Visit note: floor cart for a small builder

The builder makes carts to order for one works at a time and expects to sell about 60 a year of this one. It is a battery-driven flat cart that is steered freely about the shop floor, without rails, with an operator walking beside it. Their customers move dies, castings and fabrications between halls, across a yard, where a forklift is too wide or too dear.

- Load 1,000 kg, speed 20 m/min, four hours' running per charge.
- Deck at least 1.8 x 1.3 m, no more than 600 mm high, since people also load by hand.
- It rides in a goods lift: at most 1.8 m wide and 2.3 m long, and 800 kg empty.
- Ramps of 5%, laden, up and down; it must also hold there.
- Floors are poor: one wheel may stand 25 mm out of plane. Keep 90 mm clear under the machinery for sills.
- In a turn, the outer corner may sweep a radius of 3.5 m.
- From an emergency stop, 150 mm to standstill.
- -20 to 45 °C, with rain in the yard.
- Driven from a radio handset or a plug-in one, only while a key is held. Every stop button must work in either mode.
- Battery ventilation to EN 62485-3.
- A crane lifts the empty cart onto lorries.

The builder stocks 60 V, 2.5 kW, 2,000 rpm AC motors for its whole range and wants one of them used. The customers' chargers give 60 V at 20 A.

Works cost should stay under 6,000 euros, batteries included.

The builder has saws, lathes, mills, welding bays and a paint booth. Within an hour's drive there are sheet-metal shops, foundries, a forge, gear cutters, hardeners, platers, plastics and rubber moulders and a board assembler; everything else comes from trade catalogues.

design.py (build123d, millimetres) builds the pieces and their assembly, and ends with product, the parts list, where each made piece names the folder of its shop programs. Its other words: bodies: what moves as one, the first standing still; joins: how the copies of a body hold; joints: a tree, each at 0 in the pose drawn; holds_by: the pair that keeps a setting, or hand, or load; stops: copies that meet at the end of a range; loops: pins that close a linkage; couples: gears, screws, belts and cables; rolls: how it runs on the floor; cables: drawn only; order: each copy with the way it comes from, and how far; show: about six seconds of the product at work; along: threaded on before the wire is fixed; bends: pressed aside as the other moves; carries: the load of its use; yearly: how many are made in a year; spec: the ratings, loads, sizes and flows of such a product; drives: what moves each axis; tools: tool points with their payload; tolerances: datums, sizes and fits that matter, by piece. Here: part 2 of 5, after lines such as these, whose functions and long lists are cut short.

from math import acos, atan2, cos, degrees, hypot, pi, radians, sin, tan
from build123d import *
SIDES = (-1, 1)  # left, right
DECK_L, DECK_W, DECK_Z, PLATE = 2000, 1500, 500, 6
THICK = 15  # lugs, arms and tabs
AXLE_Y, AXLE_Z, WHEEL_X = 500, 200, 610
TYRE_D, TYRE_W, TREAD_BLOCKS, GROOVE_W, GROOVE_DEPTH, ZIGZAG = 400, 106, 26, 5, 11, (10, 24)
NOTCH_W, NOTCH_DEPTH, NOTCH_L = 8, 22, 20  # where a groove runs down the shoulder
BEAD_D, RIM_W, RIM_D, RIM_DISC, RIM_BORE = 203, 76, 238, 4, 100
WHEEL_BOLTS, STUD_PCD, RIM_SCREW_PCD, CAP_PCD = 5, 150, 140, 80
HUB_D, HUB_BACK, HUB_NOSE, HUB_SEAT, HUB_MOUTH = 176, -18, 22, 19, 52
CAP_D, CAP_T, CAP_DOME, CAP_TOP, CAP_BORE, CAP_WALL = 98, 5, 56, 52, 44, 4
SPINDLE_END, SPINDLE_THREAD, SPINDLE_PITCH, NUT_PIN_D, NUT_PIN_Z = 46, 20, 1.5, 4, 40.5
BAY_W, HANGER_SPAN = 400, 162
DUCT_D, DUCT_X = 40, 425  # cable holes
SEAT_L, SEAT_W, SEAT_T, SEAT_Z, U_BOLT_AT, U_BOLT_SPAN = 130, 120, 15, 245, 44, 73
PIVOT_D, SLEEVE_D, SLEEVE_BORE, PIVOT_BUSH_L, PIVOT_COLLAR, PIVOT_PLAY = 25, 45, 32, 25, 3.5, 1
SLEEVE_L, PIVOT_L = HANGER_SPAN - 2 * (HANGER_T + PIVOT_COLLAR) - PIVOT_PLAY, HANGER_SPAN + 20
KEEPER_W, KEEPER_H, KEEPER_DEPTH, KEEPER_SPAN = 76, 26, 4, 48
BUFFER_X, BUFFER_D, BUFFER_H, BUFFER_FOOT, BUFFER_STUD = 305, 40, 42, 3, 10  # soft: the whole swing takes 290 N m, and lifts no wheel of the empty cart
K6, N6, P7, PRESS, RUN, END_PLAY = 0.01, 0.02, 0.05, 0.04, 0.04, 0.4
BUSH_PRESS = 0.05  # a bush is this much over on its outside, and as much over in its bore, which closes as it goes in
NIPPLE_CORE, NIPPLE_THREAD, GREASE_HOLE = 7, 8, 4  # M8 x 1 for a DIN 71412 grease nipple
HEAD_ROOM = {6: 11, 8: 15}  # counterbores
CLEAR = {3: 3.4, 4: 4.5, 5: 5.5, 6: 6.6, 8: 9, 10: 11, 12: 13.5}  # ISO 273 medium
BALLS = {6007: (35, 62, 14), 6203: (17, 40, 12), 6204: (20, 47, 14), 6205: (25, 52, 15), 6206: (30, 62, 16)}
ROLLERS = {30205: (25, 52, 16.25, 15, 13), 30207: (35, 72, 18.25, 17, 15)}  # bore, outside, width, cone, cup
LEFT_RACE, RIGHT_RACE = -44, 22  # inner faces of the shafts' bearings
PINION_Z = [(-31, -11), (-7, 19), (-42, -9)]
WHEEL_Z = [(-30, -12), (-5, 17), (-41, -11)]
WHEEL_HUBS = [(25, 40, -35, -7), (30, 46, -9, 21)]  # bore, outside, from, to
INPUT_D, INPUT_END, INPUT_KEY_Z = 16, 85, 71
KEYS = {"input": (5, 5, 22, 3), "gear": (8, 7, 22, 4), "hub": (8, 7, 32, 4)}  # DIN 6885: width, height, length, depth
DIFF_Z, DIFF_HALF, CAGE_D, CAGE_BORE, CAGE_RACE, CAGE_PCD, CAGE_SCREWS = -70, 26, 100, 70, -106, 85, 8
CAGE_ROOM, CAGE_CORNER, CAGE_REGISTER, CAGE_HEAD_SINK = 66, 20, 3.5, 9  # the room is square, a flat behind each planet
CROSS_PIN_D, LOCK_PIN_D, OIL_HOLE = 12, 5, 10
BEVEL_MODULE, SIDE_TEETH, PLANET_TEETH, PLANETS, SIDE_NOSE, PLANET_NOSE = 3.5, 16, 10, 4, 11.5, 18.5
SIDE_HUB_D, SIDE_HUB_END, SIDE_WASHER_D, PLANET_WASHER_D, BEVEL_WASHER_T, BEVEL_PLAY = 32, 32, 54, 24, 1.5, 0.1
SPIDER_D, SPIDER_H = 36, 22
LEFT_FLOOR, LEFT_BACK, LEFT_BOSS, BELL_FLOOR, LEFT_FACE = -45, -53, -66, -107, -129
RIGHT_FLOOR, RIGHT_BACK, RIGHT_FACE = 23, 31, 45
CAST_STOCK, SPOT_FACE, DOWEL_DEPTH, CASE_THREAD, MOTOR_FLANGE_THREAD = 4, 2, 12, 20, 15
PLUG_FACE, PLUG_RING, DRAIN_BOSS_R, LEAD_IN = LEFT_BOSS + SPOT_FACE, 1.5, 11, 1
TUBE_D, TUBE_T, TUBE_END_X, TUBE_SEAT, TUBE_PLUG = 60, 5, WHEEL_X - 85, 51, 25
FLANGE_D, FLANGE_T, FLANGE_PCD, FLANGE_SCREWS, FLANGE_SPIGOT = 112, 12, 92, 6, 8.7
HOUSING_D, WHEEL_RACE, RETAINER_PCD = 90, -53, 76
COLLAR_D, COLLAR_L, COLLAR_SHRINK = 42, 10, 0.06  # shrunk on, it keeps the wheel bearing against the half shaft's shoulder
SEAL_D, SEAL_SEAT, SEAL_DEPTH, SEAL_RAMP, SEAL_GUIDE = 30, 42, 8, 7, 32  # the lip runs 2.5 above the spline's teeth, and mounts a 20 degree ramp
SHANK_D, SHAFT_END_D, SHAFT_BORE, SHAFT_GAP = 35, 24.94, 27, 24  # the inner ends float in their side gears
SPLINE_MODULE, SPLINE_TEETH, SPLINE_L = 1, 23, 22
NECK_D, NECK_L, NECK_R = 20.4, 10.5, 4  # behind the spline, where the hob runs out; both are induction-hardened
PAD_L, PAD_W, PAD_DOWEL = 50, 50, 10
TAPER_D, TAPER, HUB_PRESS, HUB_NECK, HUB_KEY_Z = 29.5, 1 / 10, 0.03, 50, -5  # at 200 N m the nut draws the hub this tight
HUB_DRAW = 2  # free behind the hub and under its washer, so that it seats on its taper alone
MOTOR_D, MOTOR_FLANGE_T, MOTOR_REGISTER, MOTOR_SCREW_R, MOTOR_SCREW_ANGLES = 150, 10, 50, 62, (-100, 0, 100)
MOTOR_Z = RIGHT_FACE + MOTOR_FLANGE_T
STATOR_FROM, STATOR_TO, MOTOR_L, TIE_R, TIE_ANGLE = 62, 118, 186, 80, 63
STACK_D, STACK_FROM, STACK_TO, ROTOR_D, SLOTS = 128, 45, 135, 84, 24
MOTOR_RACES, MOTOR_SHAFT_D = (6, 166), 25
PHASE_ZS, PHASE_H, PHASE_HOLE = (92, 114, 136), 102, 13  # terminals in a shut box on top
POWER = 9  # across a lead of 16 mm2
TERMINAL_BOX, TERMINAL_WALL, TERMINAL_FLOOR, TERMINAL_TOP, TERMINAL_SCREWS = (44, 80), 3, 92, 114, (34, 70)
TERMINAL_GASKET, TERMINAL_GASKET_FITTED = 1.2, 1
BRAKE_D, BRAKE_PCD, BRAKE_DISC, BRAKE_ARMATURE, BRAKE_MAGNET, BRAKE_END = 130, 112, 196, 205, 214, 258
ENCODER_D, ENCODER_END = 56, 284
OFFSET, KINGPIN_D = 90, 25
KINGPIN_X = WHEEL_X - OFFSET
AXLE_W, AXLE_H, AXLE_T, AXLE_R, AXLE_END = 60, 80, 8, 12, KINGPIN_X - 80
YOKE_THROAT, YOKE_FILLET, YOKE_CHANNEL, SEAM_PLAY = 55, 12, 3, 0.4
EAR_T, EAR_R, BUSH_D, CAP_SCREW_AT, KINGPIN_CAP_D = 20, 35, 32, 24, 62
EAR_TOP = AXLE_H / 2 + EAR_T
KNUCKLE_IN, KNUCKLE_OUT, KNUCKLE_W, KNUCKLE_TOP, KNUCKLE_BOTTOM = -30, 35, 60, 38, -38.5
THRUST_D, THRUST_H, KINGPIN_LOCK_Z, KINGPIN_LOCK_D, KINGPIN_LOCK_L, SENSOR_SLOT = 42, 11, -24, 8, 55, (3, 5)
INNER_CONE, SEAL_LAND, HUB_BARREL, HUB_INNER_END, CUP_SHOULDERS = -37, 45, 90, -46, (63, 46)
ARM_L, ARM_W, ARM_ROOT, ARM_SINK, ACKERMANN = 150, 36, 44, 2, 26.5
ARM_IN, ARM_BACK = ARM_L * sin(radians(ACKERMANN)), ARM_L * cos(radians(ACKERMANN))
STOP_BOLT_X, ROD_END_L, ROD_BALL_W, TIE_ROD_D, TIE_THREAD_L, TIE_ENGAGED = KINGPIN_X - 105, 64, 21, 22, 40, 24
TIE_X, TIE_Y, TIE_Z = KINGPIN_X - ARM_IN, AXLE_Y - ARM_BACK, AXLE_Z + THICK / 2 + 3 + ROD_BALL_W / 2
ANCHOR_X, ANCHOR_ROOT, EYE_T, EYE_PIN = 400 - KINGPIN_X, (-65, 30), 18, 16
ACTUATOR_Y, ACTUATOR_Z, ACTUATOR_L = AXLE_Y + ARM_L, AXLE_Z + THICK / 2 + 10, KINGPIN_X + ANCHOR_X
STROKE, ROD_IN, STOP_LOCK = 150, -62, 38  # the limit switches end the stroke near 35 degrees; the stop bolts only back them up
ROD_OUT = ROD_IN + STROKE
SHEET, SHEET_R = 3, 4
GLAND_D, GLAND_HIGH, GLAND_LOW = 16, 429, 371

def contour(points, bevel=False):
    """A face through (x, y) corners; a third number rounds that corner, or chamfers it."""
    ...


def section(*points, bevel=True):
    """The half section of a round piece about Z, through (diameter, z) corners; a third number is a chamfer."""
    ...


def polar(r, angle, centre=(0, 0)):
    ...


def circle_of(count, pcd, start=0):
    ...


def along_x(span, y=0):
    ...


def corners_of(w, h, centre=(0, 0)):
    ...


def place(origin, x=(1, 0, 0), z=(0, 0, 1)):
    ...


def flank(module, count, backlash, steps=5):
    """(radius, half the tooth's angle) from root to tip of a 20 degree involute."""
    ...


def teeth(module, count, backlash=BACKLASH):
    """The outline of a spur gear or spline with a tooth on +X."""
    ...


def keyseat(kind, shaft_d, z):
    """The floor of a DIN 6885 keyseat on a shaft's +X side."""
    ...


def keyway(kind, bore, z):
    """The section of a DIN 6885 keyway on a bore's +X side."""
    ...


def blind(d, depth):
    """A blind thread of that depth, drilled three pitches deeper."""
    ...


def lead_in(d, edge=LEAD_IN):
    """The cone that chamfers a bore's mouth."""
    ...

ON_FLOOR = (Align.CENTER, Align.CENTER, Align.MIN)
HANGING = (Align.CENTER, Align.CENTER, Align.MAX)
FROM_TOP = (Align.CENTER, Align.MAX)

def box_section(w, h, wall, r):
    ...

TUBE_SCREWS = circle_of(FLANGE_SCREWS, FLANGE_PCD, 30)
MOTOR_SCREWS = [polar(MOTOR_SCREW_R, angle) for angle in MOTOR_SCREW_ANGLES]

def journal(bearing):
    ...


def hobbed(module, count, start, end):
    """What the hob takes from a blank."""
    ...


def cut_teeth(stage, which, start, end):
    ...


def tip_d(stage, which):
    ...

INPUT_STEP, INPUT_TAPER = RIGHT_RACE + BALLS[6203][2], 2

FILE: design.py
def input_shaft_blank():
    (a, b), d, width, tip = PINION_Z[0], journal(6203), BALLS[6203][2], tip_d(0, 1)
    return section((0, LEFT_RACE - width), (d, LEFT_RACE - width, 0.5), (d, LEFT_RACE), (21, LEFT_RACE), (21, a), (tip, a), (tip, b), (21, b), (21, RIGHT_RACE),
                   (d, RIGHT_RACE), (d, INPUT_STEP), (INPUT_D - RUN, INPUT_STEP + INPUT_TAPER), (INPUT_D - RUN, INPUT_END, 1), (0, INPUT_END))


def make_input_shaft():
    with BuildPart() as shaft:
        revolve(input_shaft_blank())
        add(cut_teeth(0, 1, *PINION_Z[0]), mode=Mode.SUBTRACT)
        extrude(keyseat("input", INPUT_D, INPUT_KEY_Z), INPUT_D, mode=Mode.SUBTRACT)
    return shaft.part


def gear_key_z(stage):
    return sum(WHEEL_HUBS[stage][2:]) / 2


def first_layshaft_blank():
    (a, b), d, width, tip, seat = PINION_Z[1], journal(6204), BALLS[6204][2], tip_d(1, 1), WHEEL_HUBS[0][0] + PRESS
    return section((0, LEFT_RACE - width), (d, LEFT_RACE - width, 0.5), (d, LEFT_RACE), (seat, LEFT_RACE, 0.5), (seat, a), (tip, a), (tip, b), (26, b), (26, RIGHT_RACE),
                   (d, RIGHT_RACE), (d, RIGHT_RACE + width, 0.5), (0, RIGHT_RACE + width))


def make_first_layshaft():
    with BuildPart() as shaft:
        revolve(first_layshaft_blank())
        add(cut_teeth(1, 1, *PINION_Z[1]), mode=Mode.SUBTRACT)
        extrude(keyseat("gear", WHEEL_HUBS[0][0], gear_key_z(0)), 10, mode=Mode.SUBTRACT)
    return shaft.part


def second_layshaft_blank():
    (a, b), d, width, tip, seat = PINION_Z[2], journal(6205), BALLS[6205][2], tip_d(2, 1), WHEEL_HUBS[1][0] + PRESS
    return section((0, LEFT_RACE - width), (d, LEFT_RACE - width, 0.5), (d, LEFT_RACE), (32, LEFT_RACE), (32, a), (tip, a), (tip, b), (seat, b), (seat, RIGHT_RACE, 0.5),
                   (d, RIGHT_RACE), (d, RIGHT_RACE + width, 0.5), (0, RIGHT_RACE + width))


def make_second_layshaft():
    with BuildPart() as shaft:
        revolve(second_layshaft_blank())
        add(cut_teeth(2, 1, *PINION_Z[2]), mode=Mode.SUBTRACT)
        extrude(keyseat("gear", WHEEL_HUBS[1][0], gear_key_z(1)), 10, mode=Mode.SUBTRACT)
    return shaft.part


def gear_blank(stage):
    (bore, hub, start, end), (a, b), tip = WHEEL_HUBS[stage], WHEEL_Z[stage], tip_d(stage, 2)
    return section((bore, start, 0.5), (hub, start, 0.5), (hub, a), (tip, a), (tip, b), (hub, b), (hub, end, 0.5), (bore, end, 0.5))


def keyed_gear(stage):
    bore, _, start, end = WHEEL_HUBS[stage]
    with BuildPart() as gear:
        revolve(gear_blank(stage))
        add(cut_teeth(stage, 2, *WHEEL_Z[stage]), mode=Mode.SUBTRACT)
        extrude(keyway("gear", bore, start), end - start, mode=Mode.SUBTRACT)
    return gear.part


def make_first_gear():
    return keyed_gear(0)


def make_second_gear():
    return keyed_gear(1)


CAGE_SCREW_SPOTS = circle_of(CAGE_SCREWS, CAGE_PCD, 180 / CAGE_SCREWS)
HUB_ROOM = SIDE_HUB_END + 0.5  # the side gears' hubs run in the cage and in the final gear


def final_gear_blank():
    (a, b), d, tip, end, thrust = WHEEL_Z[2], journal(6007), tip_d(2, 2), RIGHT_RACE + BALLS[6007][2] - 0.5, DIFF_Z + DIFF_HALF
    return section((SIDE_HUB_D, thrust, 0.5), (CAGE_BORE - RUN, thrust, 0.5), (CAGE_BORE - RUN, a), (tip, a), (tip, b), (42, b), (42, RIGHT_RACE), (d, RIGHT_RACE),
                   (d, end, 0.5), (SHAFT_BORE, end, 1), (SHAFT_BORE, DIFF_Z + HUB_ROOM), (SIDE_HUB_D, DIFF_Z + HUB_ROOM))


def make_final_gear():
    with BuildPart() as gear:  # it also closes the differential cage
        revolve(final_gear_blank())
        add(cut_teeth(2, 2, *WHEEL_Z[2]), mode=Mode.SUBTRACT)
        with Locations((0, 0, WHEEL_Z[2][1])), Locations(*CAGE_SCREW_SPOTS):
            CounterBoreHole(CLEAR[8] / 2, HEAD_ROOM[8] / 2, CAGE_HEAD_SINK)
    return gear.part


CAGE_FACE, CAGE_THREAD = WHEEL_Z[2][0], 18
LOCK_PIN_DEPTH, LOCK_SPOTS = CAGE_FACE - DIFF_Z + 12, [polar(CAGE_PCD / 2, angle) for angle in (0, -90, 90)]
OIL_SPOTS = circle_of(PLANETS, CAGE_ROOM, 45)


def cage_blank():
    d, end, floor = journal(6007), CAGE_RACE - BALLS[6007][2] + 0.5, DIFF_Z - DIFF_HALF
    return section((SHAFT_BORE, end, 1), (d, end, 0.5), (d, CAGE_RACE), (42, CAGE_RACE), (42, CAGE_RACE + 3), (CAGE_D, CAGE_RACE + 3, 6), (CAGE_D, CAGE_FACE, 0.5),
                   (CAGE_BORE, CAGE_FACE, 0.5), (CAGE_BORE, CAGE_FACE - CAGE_REGISTER), (CAGE_ROOM, CAGE_FACE - CAGE_REGISTER), (CAGE_ROOM, floor),
                   (SIDE_HUB_D, floor, 0.5), (SIDE_HUB_D, DIFF_Z - HUB_ROOM), (SHAFT_BORE, DIFF_Z - HUB_ROOM))


def make_differential_cage():
    with BuildPart() as cage:
        revolve(cage_blank())
        with BuildSketch(Plane.XY.offset(CAGE_FACE)):
            RectangleRounded(CAGE_ROOM, CAGE_ROOM, CAGE_CORNER)
        extrude(amount=DIFF_Z - DIFF_HALF - CAGE_FACE, mode=Mode.SUBTRACT)
        with Locations((0, 0, DIFF_Z)):
            for turn in ((0, 90, 0), (90, 0, 0)):
                Cylinder(CROSS_PIN_D / 2, CAGE_D + 2, rotation=turn, mode=Mode.SUBTRACT)
            with Locations(*OIL_SPOTS):
                Hole(OIL_HOLE / 2, DIFF_Z - CAGE_RACE)
        with Locations((0, 0, CAGE_FACE)):
            with Locations(*CAGE_SCREW_SPOTS):
                CounterBoreHole(**blind(8, CAGE_THREAD))
            with Locations(*LOCK_SPOTS):
                Hole(LOCK_PIN_D / 2, LOCK_PIN_DEPTH)
    return cage.part


def pin_blank(d, length, edge=1):
    return section((0, -length / 2), (d, -length / 2, edge), (d, length / 2, edge), (0, length / 2))


CROSS_PIN_L = CAGE_D - 2
SHORT_PIN_L, LOCK_FROM_END = (CROSS_PIN_L - CROSS_PIN_D - 1) / 2, (CROSS_PIN_L - CAGE_PCD) / 2


def planet_pin(length):
    with BuildPart() as pin:
        revolve(pin_blank(CROSS_PIN_D - RUN, length))
        with Locations((0, 0, length / 2 - LOCK_FROM_END)):
            Cylinder((LOCK_PIN_D + 0.2) / 2, CROSS_PIN_D, rotation=(0, 90, 0), mode=Mode.SUBTRACT)
    return pin.part


def make_cross_pin():
    return planet_pin(CROSS_PIN_L)


def make_short_pin():
    return planet_pin(SHORT_PIN_L)


def make_spider():
    with BuildPart() as spider:  # it rides on the cross pin and carries the short pins' inner ends
        revolve(pin_blank(SPIDER_D, SPIDER_H))
        for turn in ((0, 90, 0), (90, 0, 0)):
            Cylinder(CROSS_PIN_D / 2, SPIDER_D + 2, rotation=turn, mode=Mode.SUBTRACT)
    return spider.part


def bevel_gear(count, mate, back, nose):
    """A straight bevel gear about Z with its apex at the origin and a tooth on +X."""
    cone, reach = atan2(count, mate), BEVEL_MODULE * hypot(count, mate) / 2
    virtual = count / cos(cone)
    side = flank(BEVEL_MODULE, virtual, 0.5, 3)
    slope = lambda r: tan(cone + atan2(min(r - BEVEL_MODULE * virtual / 2, 0.8 * BEVEL_MODULE), reach))
    star = [polar(slope(r), 360 * k / count + way * a / cos(cone)) for k in range(count) for way in SIDES for r, a in side[::-way]]
    root = cone - atan2(1.25 * BEVEL_MODULE, reach)
    with BuildPart() as gear:
        loft([Pos(0, 0, z) * contour([(x * z, y * z) for x, y in star]) for z in (nose, back)], ruled=True)
        Sphere(reach + 0.5, mode=Mode.INTERSECT)
        with Locations((0, 0, nose)):
            Cylinder(nose * tan(root), back - nose, align=ON_FLOOR)
    return gear.part


SIDE_BACK, PLANET_BACK = DIFF_HALF - BEVEL_WASHER_T - BEVEL_PLAY, CAGE_ROOM / 2 - BEVEL_WASHER_T - BEVEL_PLAY


def make_side_gear():
    hub = SIDE_HUB_D - RUN
    with BuildPart() as gear:
        add(bevel_gear(SIDE_TEETH, PLANET_TEETH, SIDE_BACK, SIDE_NOSE))
        revolve(section((0, SIDE_BACK - 6), (46, SIDE_BACK - 6), (SIDE_WASHER_D, SIDE_BACK - 2), (SIDE_WASHER_D, SIDE_BACK), (hub, SIDE_BACK), (hub, SIDE_HUB_END, 0.5), (0, SIDE_HUB_END)))
        with BuildSketch():
            add(teeth(SPLINE_MODULE, SPLINE_TEETH, 0))
            Circle(SPLINE_MODULE * (SPLINE_TEETH / 2 - 1))
        extrude(amount=SIDE_HUB_END, mode=Mode.SUBTRACT)
    return gear.part


def make_planet_gear():
    with BuildPart() as gear:
        add(bevel_gear(PLANET_TEETH, SIDE_TEETH, PLANET_BACK, PLANET_NOSE))
        with Locations((0, 0, PLANET_BACK)):
            Cylinder(PLANET_WASHER_D / 2, 5, align=HANGING)
        Hole(CROSS_PIN_D / 2)
    return gear.part


# ---- Axle tubes and half shafts; z runs outward
TUBE_BORE = TUBE_D - 2 * TUBE_T
CASE_FACE = {-1: -LEFT_FACE, 1: RIGHT_FACE}  # from the cart's middle
TUBE_L = {s: TUBE_END_X - CASE_FACE[s] - FLANGE_T for s in SIDES}


def tube_flange_blank():
    spigot, plug, top = BALLS[6007][1] - RUN, TUBE_SEAT - RUN, FLANGE_T + TUBE_PLUG
    return section((48, -FLANGE_SPIGOT), (spigot, -FLANGE_SPIGOT, 0.5), (spigot, 0), (FLANGE_D, 0, 0.5), (FLANGE_D, FLANGE_T, 1), (plug, FLANGE_T), (plug, top, 1),
                   (SEAL_GUIDE, top, 3), (SEAL_GUIDE, SEAL_DEPTH), (SEAL_SEAT, SEAL_DEPTH), (SEAL_SEAT, 0, 0.5), (48, 0))


def make_tube_flange():
    with BuildPart() as flange:  # the bore takes a 30 x 42 x 7 lip seal
        revolve(tube_flange_blank())
        with Locations(*TUBE_SCREWS):
            Hole(CLEAR[10] / 2)
    return flange.part


def tube_blank(side):
    """Its faced and bored ends hold flange and bearing housing in line while they are welded."""
    end, seat = TUBE_L[side], TUBE_PLUG + 1
    return section((TUBE_SEAT, 0, 0.5), (TUBE_D, 0), (TUBE_D, end), (TUBE_SEAT, end, 0.5), (TUBE_SEAT, end - seat), (TUBE_BORE, end - seat), (TUBE_BORE, seat), (TUBE_SEAT, seat))


def axle_tube(side):
    with BuildPart() as tube:
        revolve(tube_blank(side))
    return tube.part


def make_left_axle_tube():
    return axle_tube(-1)


def make_right_axle_tube():
    return axle_tube(1)


RACE_END = WHEEL_RACE + BALLS[6206][2]
COLLAR_END = RACE_END + COLLAR_L
HUB_START = COLLAR_END + HUB_DRAW
RETAINER_SPOTS, RETAINER_THREAD = circle_of(4, RETAINER_PCD, 45), 15


def housing_blank():
    start, plug, bore = TUBE_END_X - WHEEL_X, TUBE_SEAT - RUN, BALLS[6206][1]
    return section((42, start - TUBE_PLUG), (plug, start - TUBE_PLUG, 1), (plug, start), (HOUSING_D, start, 5), (HOUSING_D, RACE_END, 0.5), (bore, RACE_END, 0.8),
                   (bore, WHEEL_RACE), (54, WHEEL_RACE), (54, WHEEL_RACE - 3), (42, WHEEL_RACE - 3))


def make_bearing_housing():
    with BuildPart() as housing:
        revolve(housing_blank())
        with Locations((0, 0, RACE_END)), Locations(*RETAINER_SPOTS):
            CounterBoreHole(**blind(6, RETAINER_THREAD))
    return housing.part


def make_bearing_retainer():
    with BuildPart() as retainer:
        Cylinder(HOUSING_D / 2, SHEET, align=ON_FLOOR)
        Hole(54 / 2)
        with Locations(*RETAINER_SPOTS):
            Hole(CLEAR[6] / 2)
    return retainer.part


def collar_blank():
    """Its chamfer keeps it off the bearing's seal."""
    bore = journal(6206) - COLLAR_SHRINK
    return section((bore, 0, 0.5), (COLLAR_D, 0, 1), (COLLAR_D, COLLAR_L, 1), (bore, COLLAR_L, 0.5))


def make_bearing_collar():
    with BuildPart() as collar:
        revolve(collar_blank())
    return collar.part


PAD_TOP, PAD_FOOT = SEAT_Z - AXLE_Z, 18


def make_axle_pad():
    with BuildPart() as pad:  # Y is up from the tube's axis
        with BuildSketch():
            with Locations((0, PAD_TOP)):
                Rectangle(PAD_W, PAD_TOP - PAD_FOOT, align=FROM_TOP)
            Circle(TUBE_D / 2, mode=Mode.SUBTRACT)
        extrude(amount=PAD_L / 2, both=True)
        with Locations(place((0, PAD_TOP, 0), z=(0, 1, 0))):
            Hole(PAD_DOWEL / 2, PAD_TOP)
    return pad.part


def spindle(d, shoulder):
    """The threaded end of a half shaft or stub axle, from a seat of that diameter."""
    return [(d, shoulder, 0.5), (SPINDLE_THREAD, shoulder), (SPINDLE_THREAD, SPINDLE_END, 1.2), (0, SPINDLE_END)]


THREAD_END = HUB_SEAT + 1.5  # the thread runs out under the washer
SHAFT_START = {s: s * DIFF_Z + SHAFT_GAP / 2 - WHEEL_X for s in SIDES}
SEAL_START = {s: CASE_FACE[s] - WHEEL_X for s in SIDES}
SHANK_START = {s: SEAL_START[s] + FLANGE_T + TUBE_PLUG + 3 for s in SIDES}


def taper_d(z):
    """The drive hub's bore at that place."""
    return TAPER_D - TAPER * (z - HUB_START)


def half_shaft_blank(side):
    start, seal, shank = SHAFT_START[side], SEAL_START[side], SHANK_START[side]
    wide, narrow = COLLAR_END + 0.5, HUB_SEAT - HUB_DRAW
    return section((0, start), (SHAFT_END_D, start, 1), (SHAFT_END_D, seal - SEAL_RAMP), (SEAL_D, seal), (SEAL_D, shank), (SHANK_D, shank, 1.5), (SHANK_D, WHEEL_RACE),
                   (journal(6206), WHEEL_RACE), (journal(6206), COLLAR_END), (taper_d(wide) + HUB_PRESS, wide), *spindle(taper_d(narrow) + HUB_PRESS, narrow))


def relief(root, start, end, outside):
    """The half section of a turned groove."""
    return section((root, start), (outside, start), (outside, end), (root, end))


def half_shaft(side):
    end = SHAFT_START[side] + SPLINE_L
    near, far = end - NECK_R, end + NECK_L + NECK_R
    with BuildPart() as shaft:
        revolve(half_shaft_blank(side))
        revolve(section((NECK_D, near, NECK_R), (SHANK_D, near), (SHANK_D, far), (NECK_D, far, NECK_R), bevel=False), mode=Mode.SUBTRACT)
        extrude(keyseat("hub", taper_d(HUB_KEY_Z), HUB_KEY_Z), 10, mode=Mode.SUBTRACT)
        add(hobbed(SPLINE_MODULE, SPLINE_TEETH, SHAFT_START[side], end), mode=Mode.SUBTRACT)
    return shaft.part


def make_left_half_shaft():
    return half_shaft(-1)


def make_right_half_shaft():
    return half_shaft(1)


# ---- Hubs and wheels
STUD_SPOTS = circle_of(WHEEL_BOLTS, STUD_PCD)
RIM_SCREW_SPOTS = circle_of(WHEEL_BOLTS, RIM_SCREW_PCD, 180 / WHEEL_BOLTS)
CAP_SCREW_SPOTS = circle_of(WHEEL_BOLTS, CAP_PCD, 180 / WHEEL_BOLTS)
RIM_NUT_ROOM, CAP_THREAD = 21, 14
HUB_FRONT = [(HUB_D, HUB_BACK, 1), (HUB_D, -RIM_DISC, 1), (RIM_BORE - 0.3, -RIM_DISC), (RIM_BORE - 0.3, HUB_NOSE, 1)]
INNER_CUP, OUTER_CUP = INNER_CONE + ROLLERS[30207][2], HUB_SEAT - ROLLERS[30205][2]  # the cups' backs


def drive_hub_blank():
    return section((TAPER_D, HUB_START, 0.5), (HUB_NECK, HUB_START, 1), (HUB_NECK, HUB_BACK), *HUB_FRONT, (HUB_MOUTH, HUB_NOSE, 0.5), (HUB_MOUTH, HUB_SEAT),
                   (taper_d(HUB_SEAT), HUB_SEAT, 0.5))


def free_hub_blank():
    """The shoulders clear the rollers' cages, and leave a rim of each cup for a drift."""
    bore, mouth, (inner, outer) = ROLLERS[30207][1] - P7, ROLLERS[30205][1] - P7, CUP_SHOULDERS
    return section((bore, HUB_INNER_END, 1), (HUB_BARREL, HUB_INNER_END, 1), (HUB_BARREL, HUB_BACK), *HUB_FRONT, (mouth, HUB_NOSE, 0.5), (mouth, OUTER_CUP), (outer, OUTER_CUP),
                   (outer, OUTER_CUP - 6), (inner, INNER_CUP + 5), (inner, INNER_CUP), (bore, INNER_CUP))


def hub(blank):
    with BuildPart() as wheel_hub:
        revolve(blank)
        with Locations(*STUD_SPOTS):
            Hole(12 / 2)  # M12
        with Locations(*RIM_SCREW_SPOTS):
            Hole(RIM_NUT_ROOM / 2)
        with Locations((0, 0, HUB_NOSE)), Locations(*CAP_SCREW_SPOTS):
            CounterBoreHole(**blind(6, CAP_THREAD))
    return wheel_hub.part


def make_drive_hub():
    with BuildPart() as drive_hub:
        add(hub(drive_hub_blank()))
        extrude(keyway("hub", taper_d(HUB_KEY_Z), HUB_START), HUB_NOSE - HUB_START, mode=Mode.SUBTRACT)
    return drive_hub.part


def make_free_hub():
    return hub(free_hub_blank())


def hub_cap_blank():
    spigot, top = HUB_MOUTH - 0.15, HUB_NOSE + CAP_T
    return section((CAP_BORE, HUB_NOSE - 2), (spigot, HUB_NOSE - 2, 0.5), (spigot, HUB_NOSE), (CAP_D, HUB_NOSE), (CAP_D, top, 1), (CAP_DOME, top), (CAP_DOME - 2, CAP_TOP, 4),
                   (0, CAP_TOP), (0, CAP_TOP - CAP_WALL), (CAP_BORE, CAP_TOP - CAP_WALL))


def make_hub_cap():
    with BuildPart() as cap:
        revolve(hub_cap_blank())
        with Locations(*CAP_SCREW_SPOTS):
            Hole(CLEAR[6] / 2)
    return cap.part


def make_tyre():
    r, side, seat = TYRE_D / 2, TYRE_W / 2, RIM_W / 2
    half = [(BEAD_D, seat), (RIM_D + 2, seat), (RIM_D + 2, side - 5), (RIM_D + 16, side - 1), (RIM_D + 22, side - 3), (300, side, 150), (346, side - 2), (350, side),
            (354, side - 2.5), (TYRE_D - 8, side - 7, 8), (TYRE_D, 18, 60)]
    step = 2 * r * tan(pi / TREAD_BLOCKS)
    with BuildPart() as tyre:
        revolve(section(*half, *[(p[0], -p[1], *p[2:]) for p in half[::-1]], bevel=False))
        with BuildPart(mode=Mode.PRIVATE) as grooves:  # a row of hexagons between two rows of shoulder lugs
            with BuildSketch(Plane((r - GROOVE_DEPTH, 0, 0), (0, 1, 0), (1, 0, 0))):
                with BuildLine():
                    Line((0, -ZIGZAG[0]), (0, ZIGZAG[0]))
                    for s in SIDES:
                        Polyline((-step / 2, s * ZIGZAG[1]), (0, s * ZIGZAG[0]), (step / 2, s * ZIGZAG[1]))
                        Line((step / 2, s * (ZIGZAG[1] - 1)), (step / 2, s * (side + 1)))
                trace(line_width=GROOVE_W)
            extrude(amount=GROOVE_DEPTH + 1)
            for s in SIDES:
                notch = contour([(r + 1, s * (side - NOTCH_L)), (r - GROOVE_DEPTH, s * (side - NOTCH_L)), (r - NOTCH_DEPTH, s * (side + 1)), (r + 1, s * (side + 1))])
                extrude(Pos(0, step / 2) * (Plane.XZ * notch), NOTCH_W / 2, both=True)
        with PolarLocations(0, TREAD_BLOCKS):
            add(grooves.part, mode=Mode.SUBTRACT)
    return tyre.part


def rim_half(nuts):
    seat = RIM_W / 2
    with BuildPart() as rim:
        revolve(section((RIM_BORE, 0), (BEAD_D, 0, 8), (BEAD_D, seat), (RIM_D, seat, 7), (RIM_D, seat + 10), (RIM_D - 7, seat + 10), (RIM_D - 7, seat + 4, 3),
                        (BEAD_D - 8, seat + 4, 5), (BEAD_D - 8, RIM_DISC, 4), (RIM_BORE, RIM_DISC), bevel=False))
        if nuts:
            with BuildSketch(Plane.XY.offset(RIM_DISC)), Locations(*RIM_SCREW_SPOTS):
                RegularPolygon(8, 6, major_radius=False)  # M10 weld nuts
            extrude(amount=8)
        with Locations(*STUD_SPOTS):
            Hole(CLEAR[12] / 2)
        with Locations(*RIM_SCREW_SPOTS):
            Hole((10 if nuts else CLEAR[10]) / 2)
    return rim.part


def make_outer_rim():
    return rim_half(False)


def make_inner_rim():
    return rim_half(True)


# ---- Steering
def make_steering_beam():
    with BuildPart() as beam:  # X along the beam, Z up
        extrude(Plane.YZ * box_section(AXLE_W, AXLE_H, AXLE_T, AXLE_R), AXLE_END, both=True)
        with Locations(*[place((s * STOP_BOLT_X, -AXLE_W / 2, 0), z=(0, -1, 0)) for s in SIDES]):
            Hole(12 / 2, AXLE_T)  # M12 stop bolts
    return beam.part


KINGPIN_CAP_SPOTS, KINGPIN_CAP_THREAD = along_x(2 * CAP_SCREW_AT), 10
EAR_FACES = [place((0, 0, s * EAR_TOP), z=(0, 0, s)) for s in SIDES]
EAR_NIPPLES = [place((0, EAR_R, s * (EAR_TOP - EAR_T / 2)), z=(0, 1, 0)) for s in SIDES]
YOKE_BACK = AXLE_END - KINGPIN_X - YOKE_CHANNEL


def make_yoke():
    jaw = AXLE_H / 2
    with BuildPart() as yoke:  # X outward and Z along the kingpin; one block, so that both bushes are bored in line
        extrude(contour([(YOKE_BACK, -EAR_R), (EAR_R, -EAR_R, EAR_R), (EAR_R, EAR_R, EAR_R), (YOKE_BACK, EAR_R)]), EAR_TOP, both=True)
        extrude(Plane.XZ * contour([(EAR_R, -jaw), (EAR_R, jaw), (-YOKE_THROAT, jaw, YOKE_FILLET), (-YOKE_THROAT, -jaw, YOKE_FILLET)]), EAR_R, both=True, mode=Mode.SUBTRACT)
        with Locations((YOKE_BACK, 0, 0)):  # the beam's end sits in this channel
            Box(2 * YOKE_CHANNEL, 2 * EAR_R, AXLE_H + SEAM_PLAY, mode=Mode.SUBTRACT)
        Hole(BUSH_D / 2)
        with Locations(*EAR_NIPPLES):
            CounterBoreHole(NIPPLE_CORE / 2, 8 / 2, NIPPLE_THREAD, EAR_R)
        with Locations(*EAR_FACES):
            Cone(**lead_in(BUSH_D, LEAD_IN / 2))
            with Locations(*KINGPIN_CAP_SPOTS):
                CounterBoreHole(**blind(4, KINGPIN_CAP_THREAD))
    return yoke.part


BUSH_L = EAR_T - 0.5
GREASE_GROOVE = (BUSH_D - 1.5, (BUSH_L - 5) / 2, (BUSH_L + 5) / 2)  # root, from, to


def kingpin_bush_blank():
    bore, d = KINGPIN_D + BUSH_PRESS, BUSH_D + BUSH_PRESS
    return section((bore, 0, 0.5), (d, 0, 0.8), (d, BUSH_L, 0.8), (bore, BUSH_L, 0.5))


def make_kingpin_bush():
    with BuildPart() as bush:
        revolve(kingpin_bush_blank())
        revolve(relief(*GREASE_GROOVE, BUSH_D + 1), mode=Mode.SUBTRACT)
        with Locations(place((0, BUSH_D / 2, BUSH_L / 2), z=(0, 1, 0))):
            Hole(GREASE_HOLE / 2, BUSH_D / 2)
    return bush.part


KINGPIN = (KINGPIN_D - RUN, 2 * EAR_TOP - 3)


def make_kingpin():
    with BuildPart() as pin:
        revolve(pin_blank(*KINGPIN))
        with Locations((0, 0, KINGPIN_LOCK_Z)):
            Cylinder(KINGPIN_LOCK_D / 2, KINGPIN_D, rotation=(90, 0, 0), mode=Mode.SUBTRACT)
        with Locations((0, 0, KINGPIN[1] / 2)):  # drives the potentiometer, and lines the pin up for its lock pin
            Box(KINGPIN_D, SENSOR_SLOT[0], SENSOR_SLOT[1], align=HANGING, mode=Mode.SUBTRACT)
    return pin.part


def make_kingpin_cap():
    with BuildPart() as cap:
        with BuildSketch():
            Circle(KINGPIN_CAP_D / 2)
        extrude(amount=SHEET)
        with Locations(*KINGPIN_CAP_SPOTS):
            Hole(CLEAR[4] / 2)
    return cap.part


KNUCKLE_BAR, THRUST_SINK = 100, KNUCKLE_TOP - AXLE_H / 2 + THRUST_H


def knuckle_blank():
    """About the stub axle, with z = 0 at the wheel's middle."""
    inner, outer, back, face = ROLLERS[30207][0] - K6, ROLLERS[30205][0] - K6, KNUCKLE_IN - OFFSET, KNUCKLE_OUT - OFFSET
    return section((0, back), (KNUCKLE_BAR, back), (KNUCKLE_BAR, face), (SEAL_LAND, face), (SEAL_LAND, INNER_CONE, 1), (inner, INNER_CONE), (inner, INNER_CUP + 2, 1),
                   (outer, INNER_CUP + 8), *spindle(outer, HUB_SEAT - 1))


def make_knuckle():
    with BuildPart() as knuckle:  # Z along the stub axle, X up
        revolve(knuckle_blank())
        with Locations((KNUCKLE_BOTTOM, 0, 0)):
            Box(KNUCKLE_TOP - KNUCKLE_BOTTOM, KNUCKLE_W, 4 * OFFSET, align=(Align.MIN, Align.CENTER, Align.CENTER), mode=Mode.INTERSECT)
        with Locations(*[(0, s * KNUCKLE_W / 2, -OFFSET) for s in SIDES]):  # slots that set the arms' angle
            Box(KNUCKLE_BAR, 2 * ARM_SINK, ARM_ROOT + SEAM_PLAY, mode=Mode.SUBTRACT)
        with Locations(place((KNUCKLE_TOP, 0, -OFFSET), (0, 0, 1), (1, 0, 0))):
            CounterBoreHole(KINGPIN_D / 2, (THRUST_D + 1) / 2, THRUST_SINK)  # room for a 51105
        with Locations((KINGPIN_LOCK_Z, 0, -OFFSET)):
            Cylinder(KINGPIN_LOCK_D / 2, KNUCKLE_W, rotation=(90, 0, 0), mode=Mode.SUBTRACT)
        with Locations((0, 0, NUT_PIN_Z)):
            Cylinder(NUT_PIN_D / 2, KNUCKLE_W, rotation=(90, 0, 0), mode=Mode.SUBTRACT)
    return knuckle.part


ARM_FOOT = KNUCKLE_W / 2 - ARM_SINK

def make_track_arm():
    """X outward and Y forward of the kingpin. The bent leg lies square to its stop bolt when it meets it."""
    leg, half = 180 + STOP_LOCK, ARM_W / 2
    knee = -ARM_BACK + ARM_IN * tan(radians(STOP_LOCK))
    mitre, tip = half * tan(radians(90 - STOP_LOCK) / 2), polar(half, leg, (-ARM_IN, -ARM_BACK))
    with BuildPart() as arm:
        extrude(contour([(-ARM_ROOT / 2, -ARM_FOOT), (-half, knee + mitre, 10), (*polar(half, leg - 90, tip), half), (*polar(half, leg + 90, tip), half),
                         (half, knee - mitre, 40), (ARM_ROOT / 2, -ARM_FOOT)]), THICK)
        with Locations((-ARM_IN, -ARM_BACK)):
            Hole(16 / 2)  # M16
    return arm.part


def lever(root_from, root_to, length):
    """A welded lever from its root on Y = -length to an M12 hole at the origin."""
    half = ARM_W / 2
    with BuildPart() as plate:
        extrude(contour([(root_from, -length), (root_to, -length), (half, half, half - 2), (-half, half, half - 2)]), THICK)
        Hole(12 / 2)  # M12
    return plate.part


def make_actuator_arm():
    return lever(-ARM_ROOT / 2, ARM_ROOT / 2, ARM_L - ARM_FOOT)


def make_actuator_bracket():
    return lever(*ANCHOR_ROOT, ARM_L - AXLE_W / 2)


def pivot_sleeve_blank(stock=0):
    end, bore = SLEEVE_L / 2, SLEEVE_BORE - 2 * stock
    return section((bore, -end, 0.5 + stock), (SLEEVE_D - 0.2, -end, 0.5), (SLEEVE_D - 0.2, end, 0.5), (bore, end, 0.5 + stock))


def make_pivot_sleeve():
    with BuildPart() as sleeve:
        revolve(pivot_sleeve_blank())
    return sleeve.part


def pivot_bush_blank():
    bore, d = PIVOT_D + BUSH_PRESS, SLEEVE_BORE + BUSH_PRESS
    return section((bore, -PIVOT_BUSH_L, 0.5), (d, -PIVOT_BUSH_L, 0.8), (d, 0), (SLEEVE_D - 2, 0), (SLEEVE_D - 2, PIVOT_COLLAR, 0.5), (bore, PIVOT_COLLAR, 0.5))


def make_pivot_bush():
    with BuildPart() as bush:
        revolve(pivot_bush_blank())
    return bush.part


PIVOT_PIN, PIVOT_SHIFT = (PIVOT_D - 2 * RUN, PIVOT_L, 2), 6
PIVOT_NIPPLE, GREASE_WAY = place((0, 0, -PIVOT_L / 2), z=(0, 0, -1)), 49  # the grease comes out between the bushes
KEEPER_NOTCH = (HANGER_SPAN / 2 - PIVOT_SHIFT - 0.2, PLATE + 0.4, KEEPER_DEPTH + 0.2)  # from, width, depth


def make_pivot_pin():
    with BuildPart() as pin:
        revolve(pin_blank(*PIVOT_PIN))
        with Locations(PIVOT_NIPPLE):
            CounterBoreHole(NIPPLE_CORE / 2, 8 / 2, NIPPLE_THREAD, GREASE_WAY + GREASE_HOLE)
        with Locations((0, 0, GREASE_WAY - PIVOT_L / 2)):
            Cylinder(GREASE_HOLE / 2, PIVOT_D, rotation=(90, 0, 0), mode=Mode.SUBTRACT)
        with Locations((PIVOT_D / 2 - KEEPER_NOTCH[2], 0, KEEPER_NOTCH[0])):
            Box(PIVOT_D, PIVOT_D, KEEPER_NOTCH[1], align=(Align.MIN, Align.CENTER, Align.MIN), mode=Mode.SUBTRACT)
    return pin.part


def make_keeper_plate():
    with BuildPart() as keeper:
        with BuildSketch():
            RectangleRounded(KEEPER_W, KEEPER_H, 3)
        extrude(amount=PLATE)
        with Locations(*along_x(KEEPER_SPAN)):
            Hole(CLEAR[8] / 2)
    return keeper.part


TIE_END = TIE_X - ROD_END_L + TIE_ENGAGED
TIE_RELIEF = (13, TIE_END - TIE_THREAD_L - 5, TIE_END - TIE_THREAD_L)


def tie_rod_blank():
    half = [(0, TIE_END), (16, TIE_END, 1.5), (16, TIE_RELIEF[1]), (TIE_ROD_D, TIE_RELIEF[1], 1)]  # M16, both right-hand
    return section(*half, *[(p[0], -p[1], *p[2:]) for p in half[::-1]])


def make_tie_rod():
    with BuildPart() as rod:
        revolve(tie_rod_blank())
        for s in SIDES:
            revolve(relief(TIE_RELIEF[0], s * TIE_RELIEF[1], s * TIE_RELIEF[2], 16), mode=Mode.SUBTRACT)
    return rod.part


def turned(point, angle):
    """A point of the left knuckle, given from its kingpin, with that knuckle steered by the angle."""
    return polar(hypot(*point), degrees(atan2(point[1], point[0])) + angle, (-KINGPIN_X, AXLE_Y))


def left_angle(travel):
    """How far the left wheel has turned when the actuator's rod is that far out."""
    span = hypot(ACTUATOR_L, ARM_L)
    spread = acos((span ** 2 + ARM_L ** 2 - (ACTUATOR_L + travel) ** 2) / (2 * span * ARM_L))
    return degrees(atan2(ARM_L, ACTUATOR_L) + spread) - 90


def right_angle(left):
    """How far the tie rod has turned the right wheel."""
    x, y = turned((ARM_IN, -ARM_BACK), left)
    span = hypot(x - KINGPIN_X, y - AXLE_Y)
    spread = acos((span ** 2 + ARM_L ** 2 - (2 * TIE_X) ** 2) / (2 * span * ARM_L))
    return degrees(atan2(AXLE_Y - y, KINGPIN_X - x) + spread) - (90 - ACKERMANN)


LEFT_LOCKS = [left_angle(travel) for travel in (ROD_IN, ROD_OUT)]
RIGHT_LOCKS = [right_angle(angle) for angle in LEFT_LOCKS]
STOP_REACH = ARM_BACK * cos(radians(STOP_LOCK)) - ARM_IN * sin(radians(STOP_LOCK)) - ARM_W / 2  # the stop bolt's face behind the beam's middle


# ---- Standard parts
HEXAGONS = {5: (8, 3.5, 4.7), 6: (10, 4, 5.2), 8: (13, 5.3, 6.8), 10: (16, 6.4, 8.4), 12: (18, 7.5, 10.8), 16: (24, 10, 14.8), 20: (30, 12.5, 18)}  # flats, head, nut
SOCKETS = {4: (7, 3), 5: (8.5, 4), 6: (10, 5), 8: (13, 6), 10: (16, 8)}  # head, key


def hexagon(flats, height):
    corner = flats / cos(pi / 6)
    edge = (corner - flats) * 0.4
    with BuildPart() as prism:
        with BuildSketch():
            RegularPolygon(flats / 2, 6, major_radius=False)
        extrude(amount=height)
        revolve(section((0, 0), (flats, 0), (corner + 0.2, edge), (corner + 0.2, height - edge), (flats, height), (0, height)), mode=Mode.INTERSECT)
    return prism.part


def shank(d, length):
    return section((0, 0), (d, 0), (d, -length, 0.6 if d > 4 else 0.4), (0, -length))


def make_hex_bolt(d, length):
    with BuildPart() as bolt:
        add(hexagon(*HEXAGONS[d][:2]))
        revolve(shank(d, length))
    return bolt.part


def socket_screw(d, length, head, key, depth):
    with BuildPart() as screw:
        revolve(head)
        with BuildSketch(Plane.XY.offset(screw.part.bounding_box().max.Z)):
            RegularPolygon(key / 2, 6, major_radius=False)
        extrude(amount=-depth, mode=Mode.SUBTRACT)
        revolve(shank(d, length))
    return screw.part


def make_cap_screw(d, length):
    head, key = SOCKETS[d]
    return socket_screw(d, length, section((0, 0), (head, 0), (head, d, d / 10), (0, d)), key, 0.55 * d)


def make_button_screw(d, length):
    head = 1.9 * d
    return socket_screw(d, length, section((0, 0), (head, 0), (head, 0.1 * d), (0.8 * head, 0.36 * d), (0.45 * head, 0.55 * d), (0, 0.55 * d)), 0.62 * d, 0.3 * d)


def make_shoulder_screw():
    with BuildPart() as screw:  # ISO 7379, 16 x 20 with an M12 thread; z = 0 at the shoulder's end
        add(socket_screw(12, 18, section((0, 0), (EYE_PIN - RUN, 0), (EYE_PIN - RUN, 20), (24, 20), (24, 31, 1), (0, 31)), 8, 6))
    return screw.part


def make_nut(d, height=None, insert=False):
    flats, _, full = HEXAGONS[d]
    with BuildPart() as nut:
        add(hexagon(flats, height or full))
        if insert:
            with Locations((0, 0, full)):
                Cone(0.47 * flats, 0.4 * flats, 0.3 * d, align=ON_FLOOR)
        Hole(d / 2)
    return nut.part


def make_castle_nut():
    with BuildPart() as nut:  # DIN 935 M20 x 1.5
        add(hexagon(HEXAGONS[20][0], 16))
        Cylinder(28 / 2, 22, align=ON_FLOOR)
        with Locations((0, 0, 16)), PolarLocations(0, 3, 30, 180):
            Box(40, 4.5, 6, align=ON_FLOOR, mode=Mode.SUBTRACT)
        Hole(SPINDLE_THREAD / 2)
    return nut.part


def make_grease_nipple():
    with BuildPart() as nipple:  # DIN 71412 A M8 x 1
        add(hexagon(9, 3))
        revolve(section((0, 3), (5, 3), (4.5, 6), (6.5, 7.5), (4, 9.5), (0, 9.5)))
        revolve(shank(8, 5.5))
    return nipple.part


def make_gland():
    with BuildPart() as gland:
        add(hexagon(19, 3.5))
        revolve(section((0, -8), (GLAND_D, -8), (GLAND_D, 0), (15.2, 0), (15.2, 5.5), (21.2, 5.5), (21.2, 19), (20.1, 20.1), (15.2, 25), (0, 25)))
        Hole(10 / 2)
    return gland.part


def make_ring(bore, outside, width):
    with BuildPart() as ring:
        Cylinder(outside / 2, width, align=ON_FLOOR)
        Hole(bore / 2)
    return ring.part


def make_dowel(d, length):
    with BuildPart() as pin:
        revolve(section((0, 0), (d, 0, d / 10), (d, length, d / 10), (0, length)))
    return pin.part


def make_diamond_pin(d, length):
    """A dowel whose free end is relieved along X, so that it only stops the other half from turning."""
    with BuildPart() as pin:
        revolve(section((0, 0), (d + N6, 0, d / 10), (d + N6, DOWEL_DEPTH), (d - RUN, DOWEL_DEPTH), (d - RUN, length, d / 10), (0, length)))
        with BuildSketch(Plane.XY.offset(DOWEL_DEPTH)):
            Circle(d)
            Polygon((0.35 * d, 0), (0, 0.7 * d), (-0.35 * d, 0), (0, -0.7 * d), align=None, mode=Mode.SUBTRACT)
        extrude(amount=length, mode=Mode.SUBTRACT)
    return pin.part


def make_spring_pin(d, length):
    with BuildPart() as pin:
        revolve(section((0.6 * d, 0), (d, 0, d / 10), (d, length, d / 10), (0.6 * d, length)))
    return pin.part


def make_key(kind):
    width, height, length, _ = KEYS[kind]
    with BuildPart() as key:
        with BuildSketch():
            SlotOverall(length, width)
        extrude(amount=height)
    return key.part


def ball_row(bearing, play=0):
    """The section of the ring that the balls sweep; it keeps the 6007's outer ring, which has no shoulder behind it."""
    bore, outside, width = BALLS[bearing]
    with BuildSketch(Plane.XZ) as row:
        with Locations(((bore + outside) / 4, width / 2)):
            Circle(0.15 * (outside - bore) + play)
    return row.sketch


def race_d(bearing):
    bore, outside, _ = BALLS[bearing]
    return bore + 0.32 * (outside - bore)


def make_inner_ring(bearing):
    bore, _, width = BALLS[bearing]
    with BuildPart() as ring:
        revolve(section((bore, 0, 0.3), (race_d(bearing), 0), (race_d(bearing), width), (bore, width, 0.3)))
        if bearing == 6007:
            revolve(ball_row(bearing))
    return ring.part


def make_outer_ring(bearing):
    _, outside, width = BALLS[bearing]
    with BuildPart() as ring:
        revolve(section((race_d(bearing) + 0.1, 0), (outside, 0, 0.3), (outside, width, 0.3), (race_d(bearing) + 0.1, width)))
        if bearing == 6007:
            revolve(ball_row(bearing, 0.02), mode=Mode.SUBTRACT)
    return ring.part


def raceway(bearing, z):
    """The diameter of a tapered bearing's cup raceway, z from the cone's back."""
    bore, outside, width, *_ = ROLLERS[bearing]
    return outside - 4 - 0.5 * (z - (width - ROLLERS[bearing][4]))


def make_cone(bearing):
    bore, _, width, cone, cup = ROLLERS[bearing]
    with BuildPart() as ring:  # with its rollers and cage
        revolve(section((bore, 0, 0.8), (bore + 12, 0), (bore + 12, 2), (raceway(bearing, width - cup) - 0.05, width - cup), (raceway(bearing, cone - 1) - 0.05, cone - 1),
                        (bore + 6, cone - 1), (bore + 6, cone), (bore, cone)))
    return ring.part


def make_cup(bearing):
    _, outside, width, _, cup = ROLLERS[bearing]
    with BuildPart() as ring:
        revolve(section((raceway(bearing, width - cup), width - cup), (outside, width - cup), (outside, width, 0.5), (raceway(bearing, width), width)))
    return ring.part


def make_lip_seal(shaft, outside, width=7):
    with BuildPart() as seal:
        revolve(section((shaft + 2, 0), (outside, 0, 0.5), (outside, width), (outside - 3, width), (outside - 3, 2), (shaft + 5, 2), (shaft + 3, width - 1), (shaft, width - 1), (shaft, width - 3)))
    return seal.part


U_BOLT_TOP = SEAT_Z + SEAT_T - AXLE_Z + 20


def make_u_bolt():
    r, sag = U_BOLT_SPAN / 2, (U_BOLT_SPAN - 12 - TUBE_D) / 2
    with BuildPart() as bolt:  # about the tube's axis X
        with BuildLine(Plane.YZ):
            Line((-r, U_BOLT_TOP), (-r, sag))
            ThreePointArc((-r, sag), (0, sag - r), (r, sag))
            Line((r, sag), (r, U_BOLT_TOP))
        with BuildSketch(Plane.XY.offset(U_BOLT_TOP)):
            with Locations((0, -r)):
                Circle(12 / 2)
        sweep()
    return bolt.part


def make_eye_bolt():
    with BuildPart() as eye:  # DIN 580 M8
        revolve(section((0, 0), (20, 0), (20, 3), (14, 7), (0, 7)))
        with Locations((0, 0, 19)):
            Torus(14, 4, rotation=(0, 90, 0))
        revolve(shank(8, 13))
    return eye.part


def make_oil_plug():
    return socket_screw(12, 12, section((0, 0), (17, 0), (17, 3, 0.5), (0, 3)), 6, 2.5)  # DIN 908


def make_breather():
    with BuildPart() as breather:
        add(hexagon(17, 6))
        revolve(shank(12, 12))
        revolve(section((0, 6), (10, 6), (10, 9), (16, 9), (16, 15, 2), (0, 15)))
    return breather.part


def make_buffer_foot():
    with BuildPart() as foot:
        Cylinder(BUFFER_D / 2, BUFFER_FOOT, align=ON_FLOOR)
        revolve(shank(8, BUFFER_STUD))
    return foot.part


def make_buffer():
    with BuildPart() as rubber:  # at its free height
        revolve(section((0, 0), (BUFFER_D, 0), (BUFFER_D, BUFFER_H, 2), (0, BUFFER_H), bevel=False))
    return rubber.part


def make_rod_end():
    with BuildPart() as end:  # ISO 12240-4 series K, 16, with a female M16 shank along +X
        Cylinder(21, 15)
        revolve(Plane.XY * contour([(14, 0), (14, 7), (24, 7), (30, 11), (ROD_END_L, 11), (ROD_END_L, 8), (ROD_END_L - 28, 8), (ROD_END_L - 28, 0)]), Axis.X)
        Sphere(14.3, mode=Mode.SUBTRACT)
    return end.part


def make_rod_end_ball():
    with BuildPart() as ball:
        Sphere(14.27)
        Box(30, 30, ROD_BALL_W, mode=Mode.INTERSECT)
        Hole(16 / 2)
    return ball.part


def make_grommet(panel, hole=DUCT_D, thick=4):
    bore, lip = hole - 2 * thick, hole + thick + 1
    with BuildPart() as grommet:
        revolve(section((bore, -2, 0.8), (lip, -2, 1), (lip, 0), (hole, 0), (hole, panel), (lip, panel), (lip, panel + 2, 1), (bore, panel + 2, 0.8)))
    return grommet.part


# ---- Motor and brake, bought; -Y is up
TIE_SPOTS, BRAKE_SCREWS = circle_of(4, 2 * TIE_R, TIE_ANGLE), circle_of(3, BRAKE_PCD, 30)
SLOT_SPOTS, SLOT_D = circle_of(SLOTS, ROTOR_D + 18), 9


def lugged(start, end):
    """An end shield's barrel with the lugs of the four tie bolts."""
    with BuildPart() as barrel:
        with BuildSketch(Plane.XY.offset(start)):
            Circle(MOTOR_D / 2)
            with PolarLocations(TIE_R - 4, 4, TIE_ANGLE):
                SlotOverall(22, 14)
            with Locations(*TIE_SPOTS):
                Circle(6 / 2, mode=Mode.SUBTRACT)
        extrude(amount=end - start)
    return barrel.part


def make_motor_front_shield():
    seat, race = BALLS[6205][1], MOTOR_RACES[0]
    with BuildPart() as shield:
        add(lugged(0, STATOR_FROM))
        revolve(section((0, 0), (MOTOR_REGISTER, 0), (MOTOR_REGISTER, 4), (42, 4), (42, race), (seat, race), (seat, 21), (STACK_D, 21), (STACK_D, STATOR_FROM), (0, STATOR_FROM)), mode=Mode.SUBTRACT)
        with Locations(*MOTOR_SCREWS):
            Cylinder(8 / 2, 18, align=ON_FLOOR, mode=Mode.SUBTRACT)
    return shield.part


def make_motor_rear_shield():
    seat, race = BALLS[6205][1], MOTOR_RACES[1]
    with BuildPart() as shield:
        add(lugged(STATOR_TO, MOTOR_L - 22))
        revolve(section((0, MOTOR_L - 22), (MOTOR_D - 2, MOTOR_L - 22), (MOTOR_D - 2, MOTOR_L, 3), (0, MOTOR_L)))
        revolve(section((0, STATOR_TO), (STACK_D, STATOR_TO), (STACK_D, race), (seat, race), (seat, race + 15.5), (42, race + 15.5), (42, MOTOR_L), (0, MOTOR_L)), mode=Mode.SUBTRACT)
        with Locations((0, 0, MOTOR_L)), Locations(*BRAKE_SCREWS):
            Hole(6 / 2, 15)
    return shield.part


def make_motor_stator():
    with BuildPart() as stator:
        revolve(section((ROTOR_D + 0.8, STACK_FROM), (STACK_D, STACK_FROM), (STACK_D, STATOR_FROM), (MOTOR_D - 3, STATOR_FROM), (MOTOR_D - 3, STATOR_TO), (STACK_D, STATOR_TO),
                        (STACK_D, STACK_TO), (ROTOR_D + 0.8, STACK_TO)))
        with Locations(*SLOT_SPOTS):
            Hole(SLOT_D / 2)
    return stator.part


def make_motor_winding():
    with BuildPart() as winding:
        for start in (STACK_FROM - 20, STACK_TO):
            revolve(section((ROTOR_D + 4, start, 3), (STACK_D - 8, start, 3), (STACK_D - 8, start + 20, 3), (ROTOR_D + 4, start + 20, 3)))
        with Locations((0, 0, STACK_FROM)), Locations(*SLOT_SPOTS):
            Cylinder(SLOT_D / 2, STACK_TO - STACK_FROM, align=ON_FLOOR)
    return winding.part


TERMINAL_RIM = Plane((0, -TERMINAL_TOP, PHASE_ZS[1]), (1, 0, 0), (0, -1, 0))
TERMINAL_SPOTS, TERMINAL_THREAD = corners_of(*TERMINAL_SCREWS), 10
PHASE_ENTRIES = [place((-TERMINAL_BOX[0] / 2, -PHASE_H, z), (0, 0, 1), (1, 0, 0)) for z in PHASE_ZS]  # on the side toward the axle


def terminal_room():
    """The inside of the terminal box, with a screw boss in each corner."""
    with BuildSketch() as room:
        Rectangle(*(side - 2 * TERMINAL_WALL for side in TERMINAL_BOX))
        with Locations(*TERMINAL_SPOTS):
            Circle(4, mode=Mode.SUBTRACT)
    return room.sketch


def make_motor_terminal_block():
    with BuildPart() as block:
        with BuildSketch(TERMINAL_RIM):
            RectangleRounded(*TERMINAL_BOX, 4)
        extrude(amount=-TERMINAL_TOP)
        Cylinder(MOTOR_D / 2, 2 * MOTOR_L, mode=Mode.SUBTRACT)
        extrude(TERMINAL_RIM * terminal_room(), TERMINAL_FLOOR - TERMINAL_TOP, mode=Mode.SUBTRACT)
        with Locations(*[place((0, -TERMINAL_FLOOR, z), z=(0, -1, 0)) for z in PHASE_ZS]):
            Cylinder(5, STUD_H, align=ON_FLOOR)
        with Locations(*PHASE_ENTRIES):
            Cylinder(PHASE_HOLE / 2, TERMINAL_WALL, align=ON_FLOOR, mode=Mode.SUBTRACT)
        with Locations(TERMINAL_RIM), Locations(*TERMINAL_SPOTS):
            Hole(4 / 2, TERMINAL_THREAD)
    return block.part


def make_phase_grommet():
    with BuildPart() as strip:  # one moulding for the three leads
        with Locations(PHASE_ENTRIES[1]):
            Box(PHASE_ZS[2] - PHASE_ZS[0] - PHASE_HOLE + 2, PHASE_HOLE, 2, align=HANGING)
        with Locations(*PHASE_ENTRIES):
            add(make_grommet(TERMINAL_WALL, PHASE_HOLE, (PHASE_HOLE - POWER) / 2))
            Hole(POWER / 2)
    return strip.part


def make_motor_terminal_cover():
    with BuildPart() as cover:
        with BuildSketch():
            RectangleRounded(*TERMINAL_BOX, 4)
        extrude(amount=TERMINAL_WALL)
        with Locations(*TERMINAL_SPOTS):
            Hole(CLEAR[4] / 2)
    return cover.part


def make_terminal_gasket():
    with BuildPart() as gasket:  # at its free thickness
        with BuildSketch():
            RectangleRounded(*TERMINAL_BOX, 4)
            add(terminal_room(), mode=Mode.SUBTRACT)
        extrude(amount=TERMINAL_GASKET)
        with Locations(*TERMINAL_SPOTS):
            Hole(4 / 2)
    return gasket.part


def make_motor_rating_plate():
    with BuildPart() as plate:
        d = MOTOR_D - 3
        revolve(Rot(0, 0, -16) * section((d, STATOR_FROM + 8), (d + 1.6, STATOR_FROM + 8), (d + 1.6, STATOR_TO - 8), (d, STATOR_TO - 8)), revolution_arc=55)
    return plate.part


def make_motor_lead_cover():
    with BuildPart() as cover:  # over the thermistor's lead, where it leaves the stator
        with Locations(Rot(0, 0, -56)), Locations((MOTOR_D / 2 - 4, 0, STATOR_FROM + 16)):
            Box(10, 18, 24, align=(Align.MIN, Align.CENTER, Align.CENTER))
        Cylinder((MOTOR_D - 3) / 2, 2 * MOTOR_L, mode=Mode.SUBTRACT)
    return cover.part


def make_motor_tie_bolt():
    with BuildPart() as bolt:
        with Locations((0, 0, MOTOR_L - 22)):
            add(make_cap_screw(6, MOTOR_L - 30))
    return bolt.part


def make_motor_rotor():
    d, (front, rear), width = MOTOR_SHAFT_D, MOTOR_RACES, BALLS[6205][2]
    socket = INPUT_END - MOTOR_Z + 2
    with BuildPart() as rotor:  # its keyed bore takes the input shaft
        revolve(section((INPUT_D, 4.5, 0.5), (d, 4.5), (d, front + width), (32, front + width), (32, STACK_FROM - 8), (ROTOR_D - 4, STACK_FROM - 8), (ROTOR_D - 4, STACK_FROM),
                        (ROTOR_D, STACK_FROM), (ROTOR_D, STACK_TO), (ROTOR_D - 4, STACK_TO), (ROTOR_D - 4, STACK_TO + 8), (32, STACK_TO + 8), (32, rear), (d, rear), (d, BRAKE_DISC - 4),
                        (20, BRAKE_DISC - 4), (20, BRAKE_ARMATURE + 4), (12, BRAKE_ARMATURE + 4), (12, ENCODER_END - 6, 1), (0, ENCODER_END - 6), (0, socket), (INPUT_D, socket)))
        extrude(keyway("input", INPUT_D, 0), socket, mode=Mode.SUBTRACT)
        with Locations((0, 0, BRAKE_DISC - 4)), GridLocations(26, 0, 2, 1):  # flats for the brake disc
            Box(10, 20, 20, align=ON_FLOOR, mode=Mode.SUBTRACT)
    return rotor.part


def make_brake_flange():
    with BuildPart() as flange:
        revolve(section((40, MOTOR_L), (BRAKE_D + 10, MOTOR_L), (BRAKE_D + 10, BRAKE_DISC, 2), (40, BRAKE_DISC)))
        with Locations((0, 0, BRAKE_DISC)), Locations(*BRAKE_SCREWS):
            Cylinder(5, BRAKE_MAGNET + 0.3 - BRAKE_DISC, align=ON_FLOOR)  # sleeves that set the air gap
            Hole(CLEAR[6] / 2)
    return flange.part


def make_brake_disc():
    with BuildPart() as disc:  # drawn released
        with BuildSketch(Plane.XY.offset(BRAKE_DISC + 0.1)):
            Circle(48)
            with BuildSketch(mode=Mode.SUBTRACT):
                Circle(10.15)
                Rectangle(16.3, 22, mode=Mode.INTERSECT)
        extrude(amount=BRAKE_ARMATURE - BRAKE_DISC - 0.2)
    return disc.part


def make_brake_armature():
    with BuildPart() as armature:
        revolve(section((40, BRAKE_ARMATURE), (BRAKE_D, BRAKE_ARMATURE, 0.5), (BRAKE_D, BRAKE_MAGNET + 0.3, 0.5), (40, BRAKE_MAGNET + 0.3)))
        with Locations((0, 0, BRAKE_MAGNET)), Locations(*BRAKE_SCREWS):
            Hole(5.05)
    return armature.part


COIL = (58, 96, BRAKE_MAGNET + 0.3, BRAKE_END - 12)  # bore, outside, from, to


def make_brake_magnet():
    with BuildPart() as magnet:
        revolve(section((30, COIL[2]), (COIL[0], COIL[2]), (COIL[0], COIL[3]), (COIL[1], COIL[3]), (COIL[1], COIL[2]), (BRAKE_D, COIL[2], 1), (BRAKE_D, BRAKE_END, 2), (30, BRAKE_END)))
        with Locations((0, 0, BRAKE_END)), Locations(*BRAKE_SCREWS):
            Hole(CLEAR[6] / 2)
    return magnet.part


def make_brake_coil():
    with BuildPart() as coil:
        revolve(section((COIL[0], COIL[2] + 1), (COIL[1], COIL[2] + 1), (COIL[1], COIL[3]), (COIL[0], COIL[3])))
    return coil.part


LEVER_ANGLE, LEVER_R, LEVER_L = -36, 80, 80
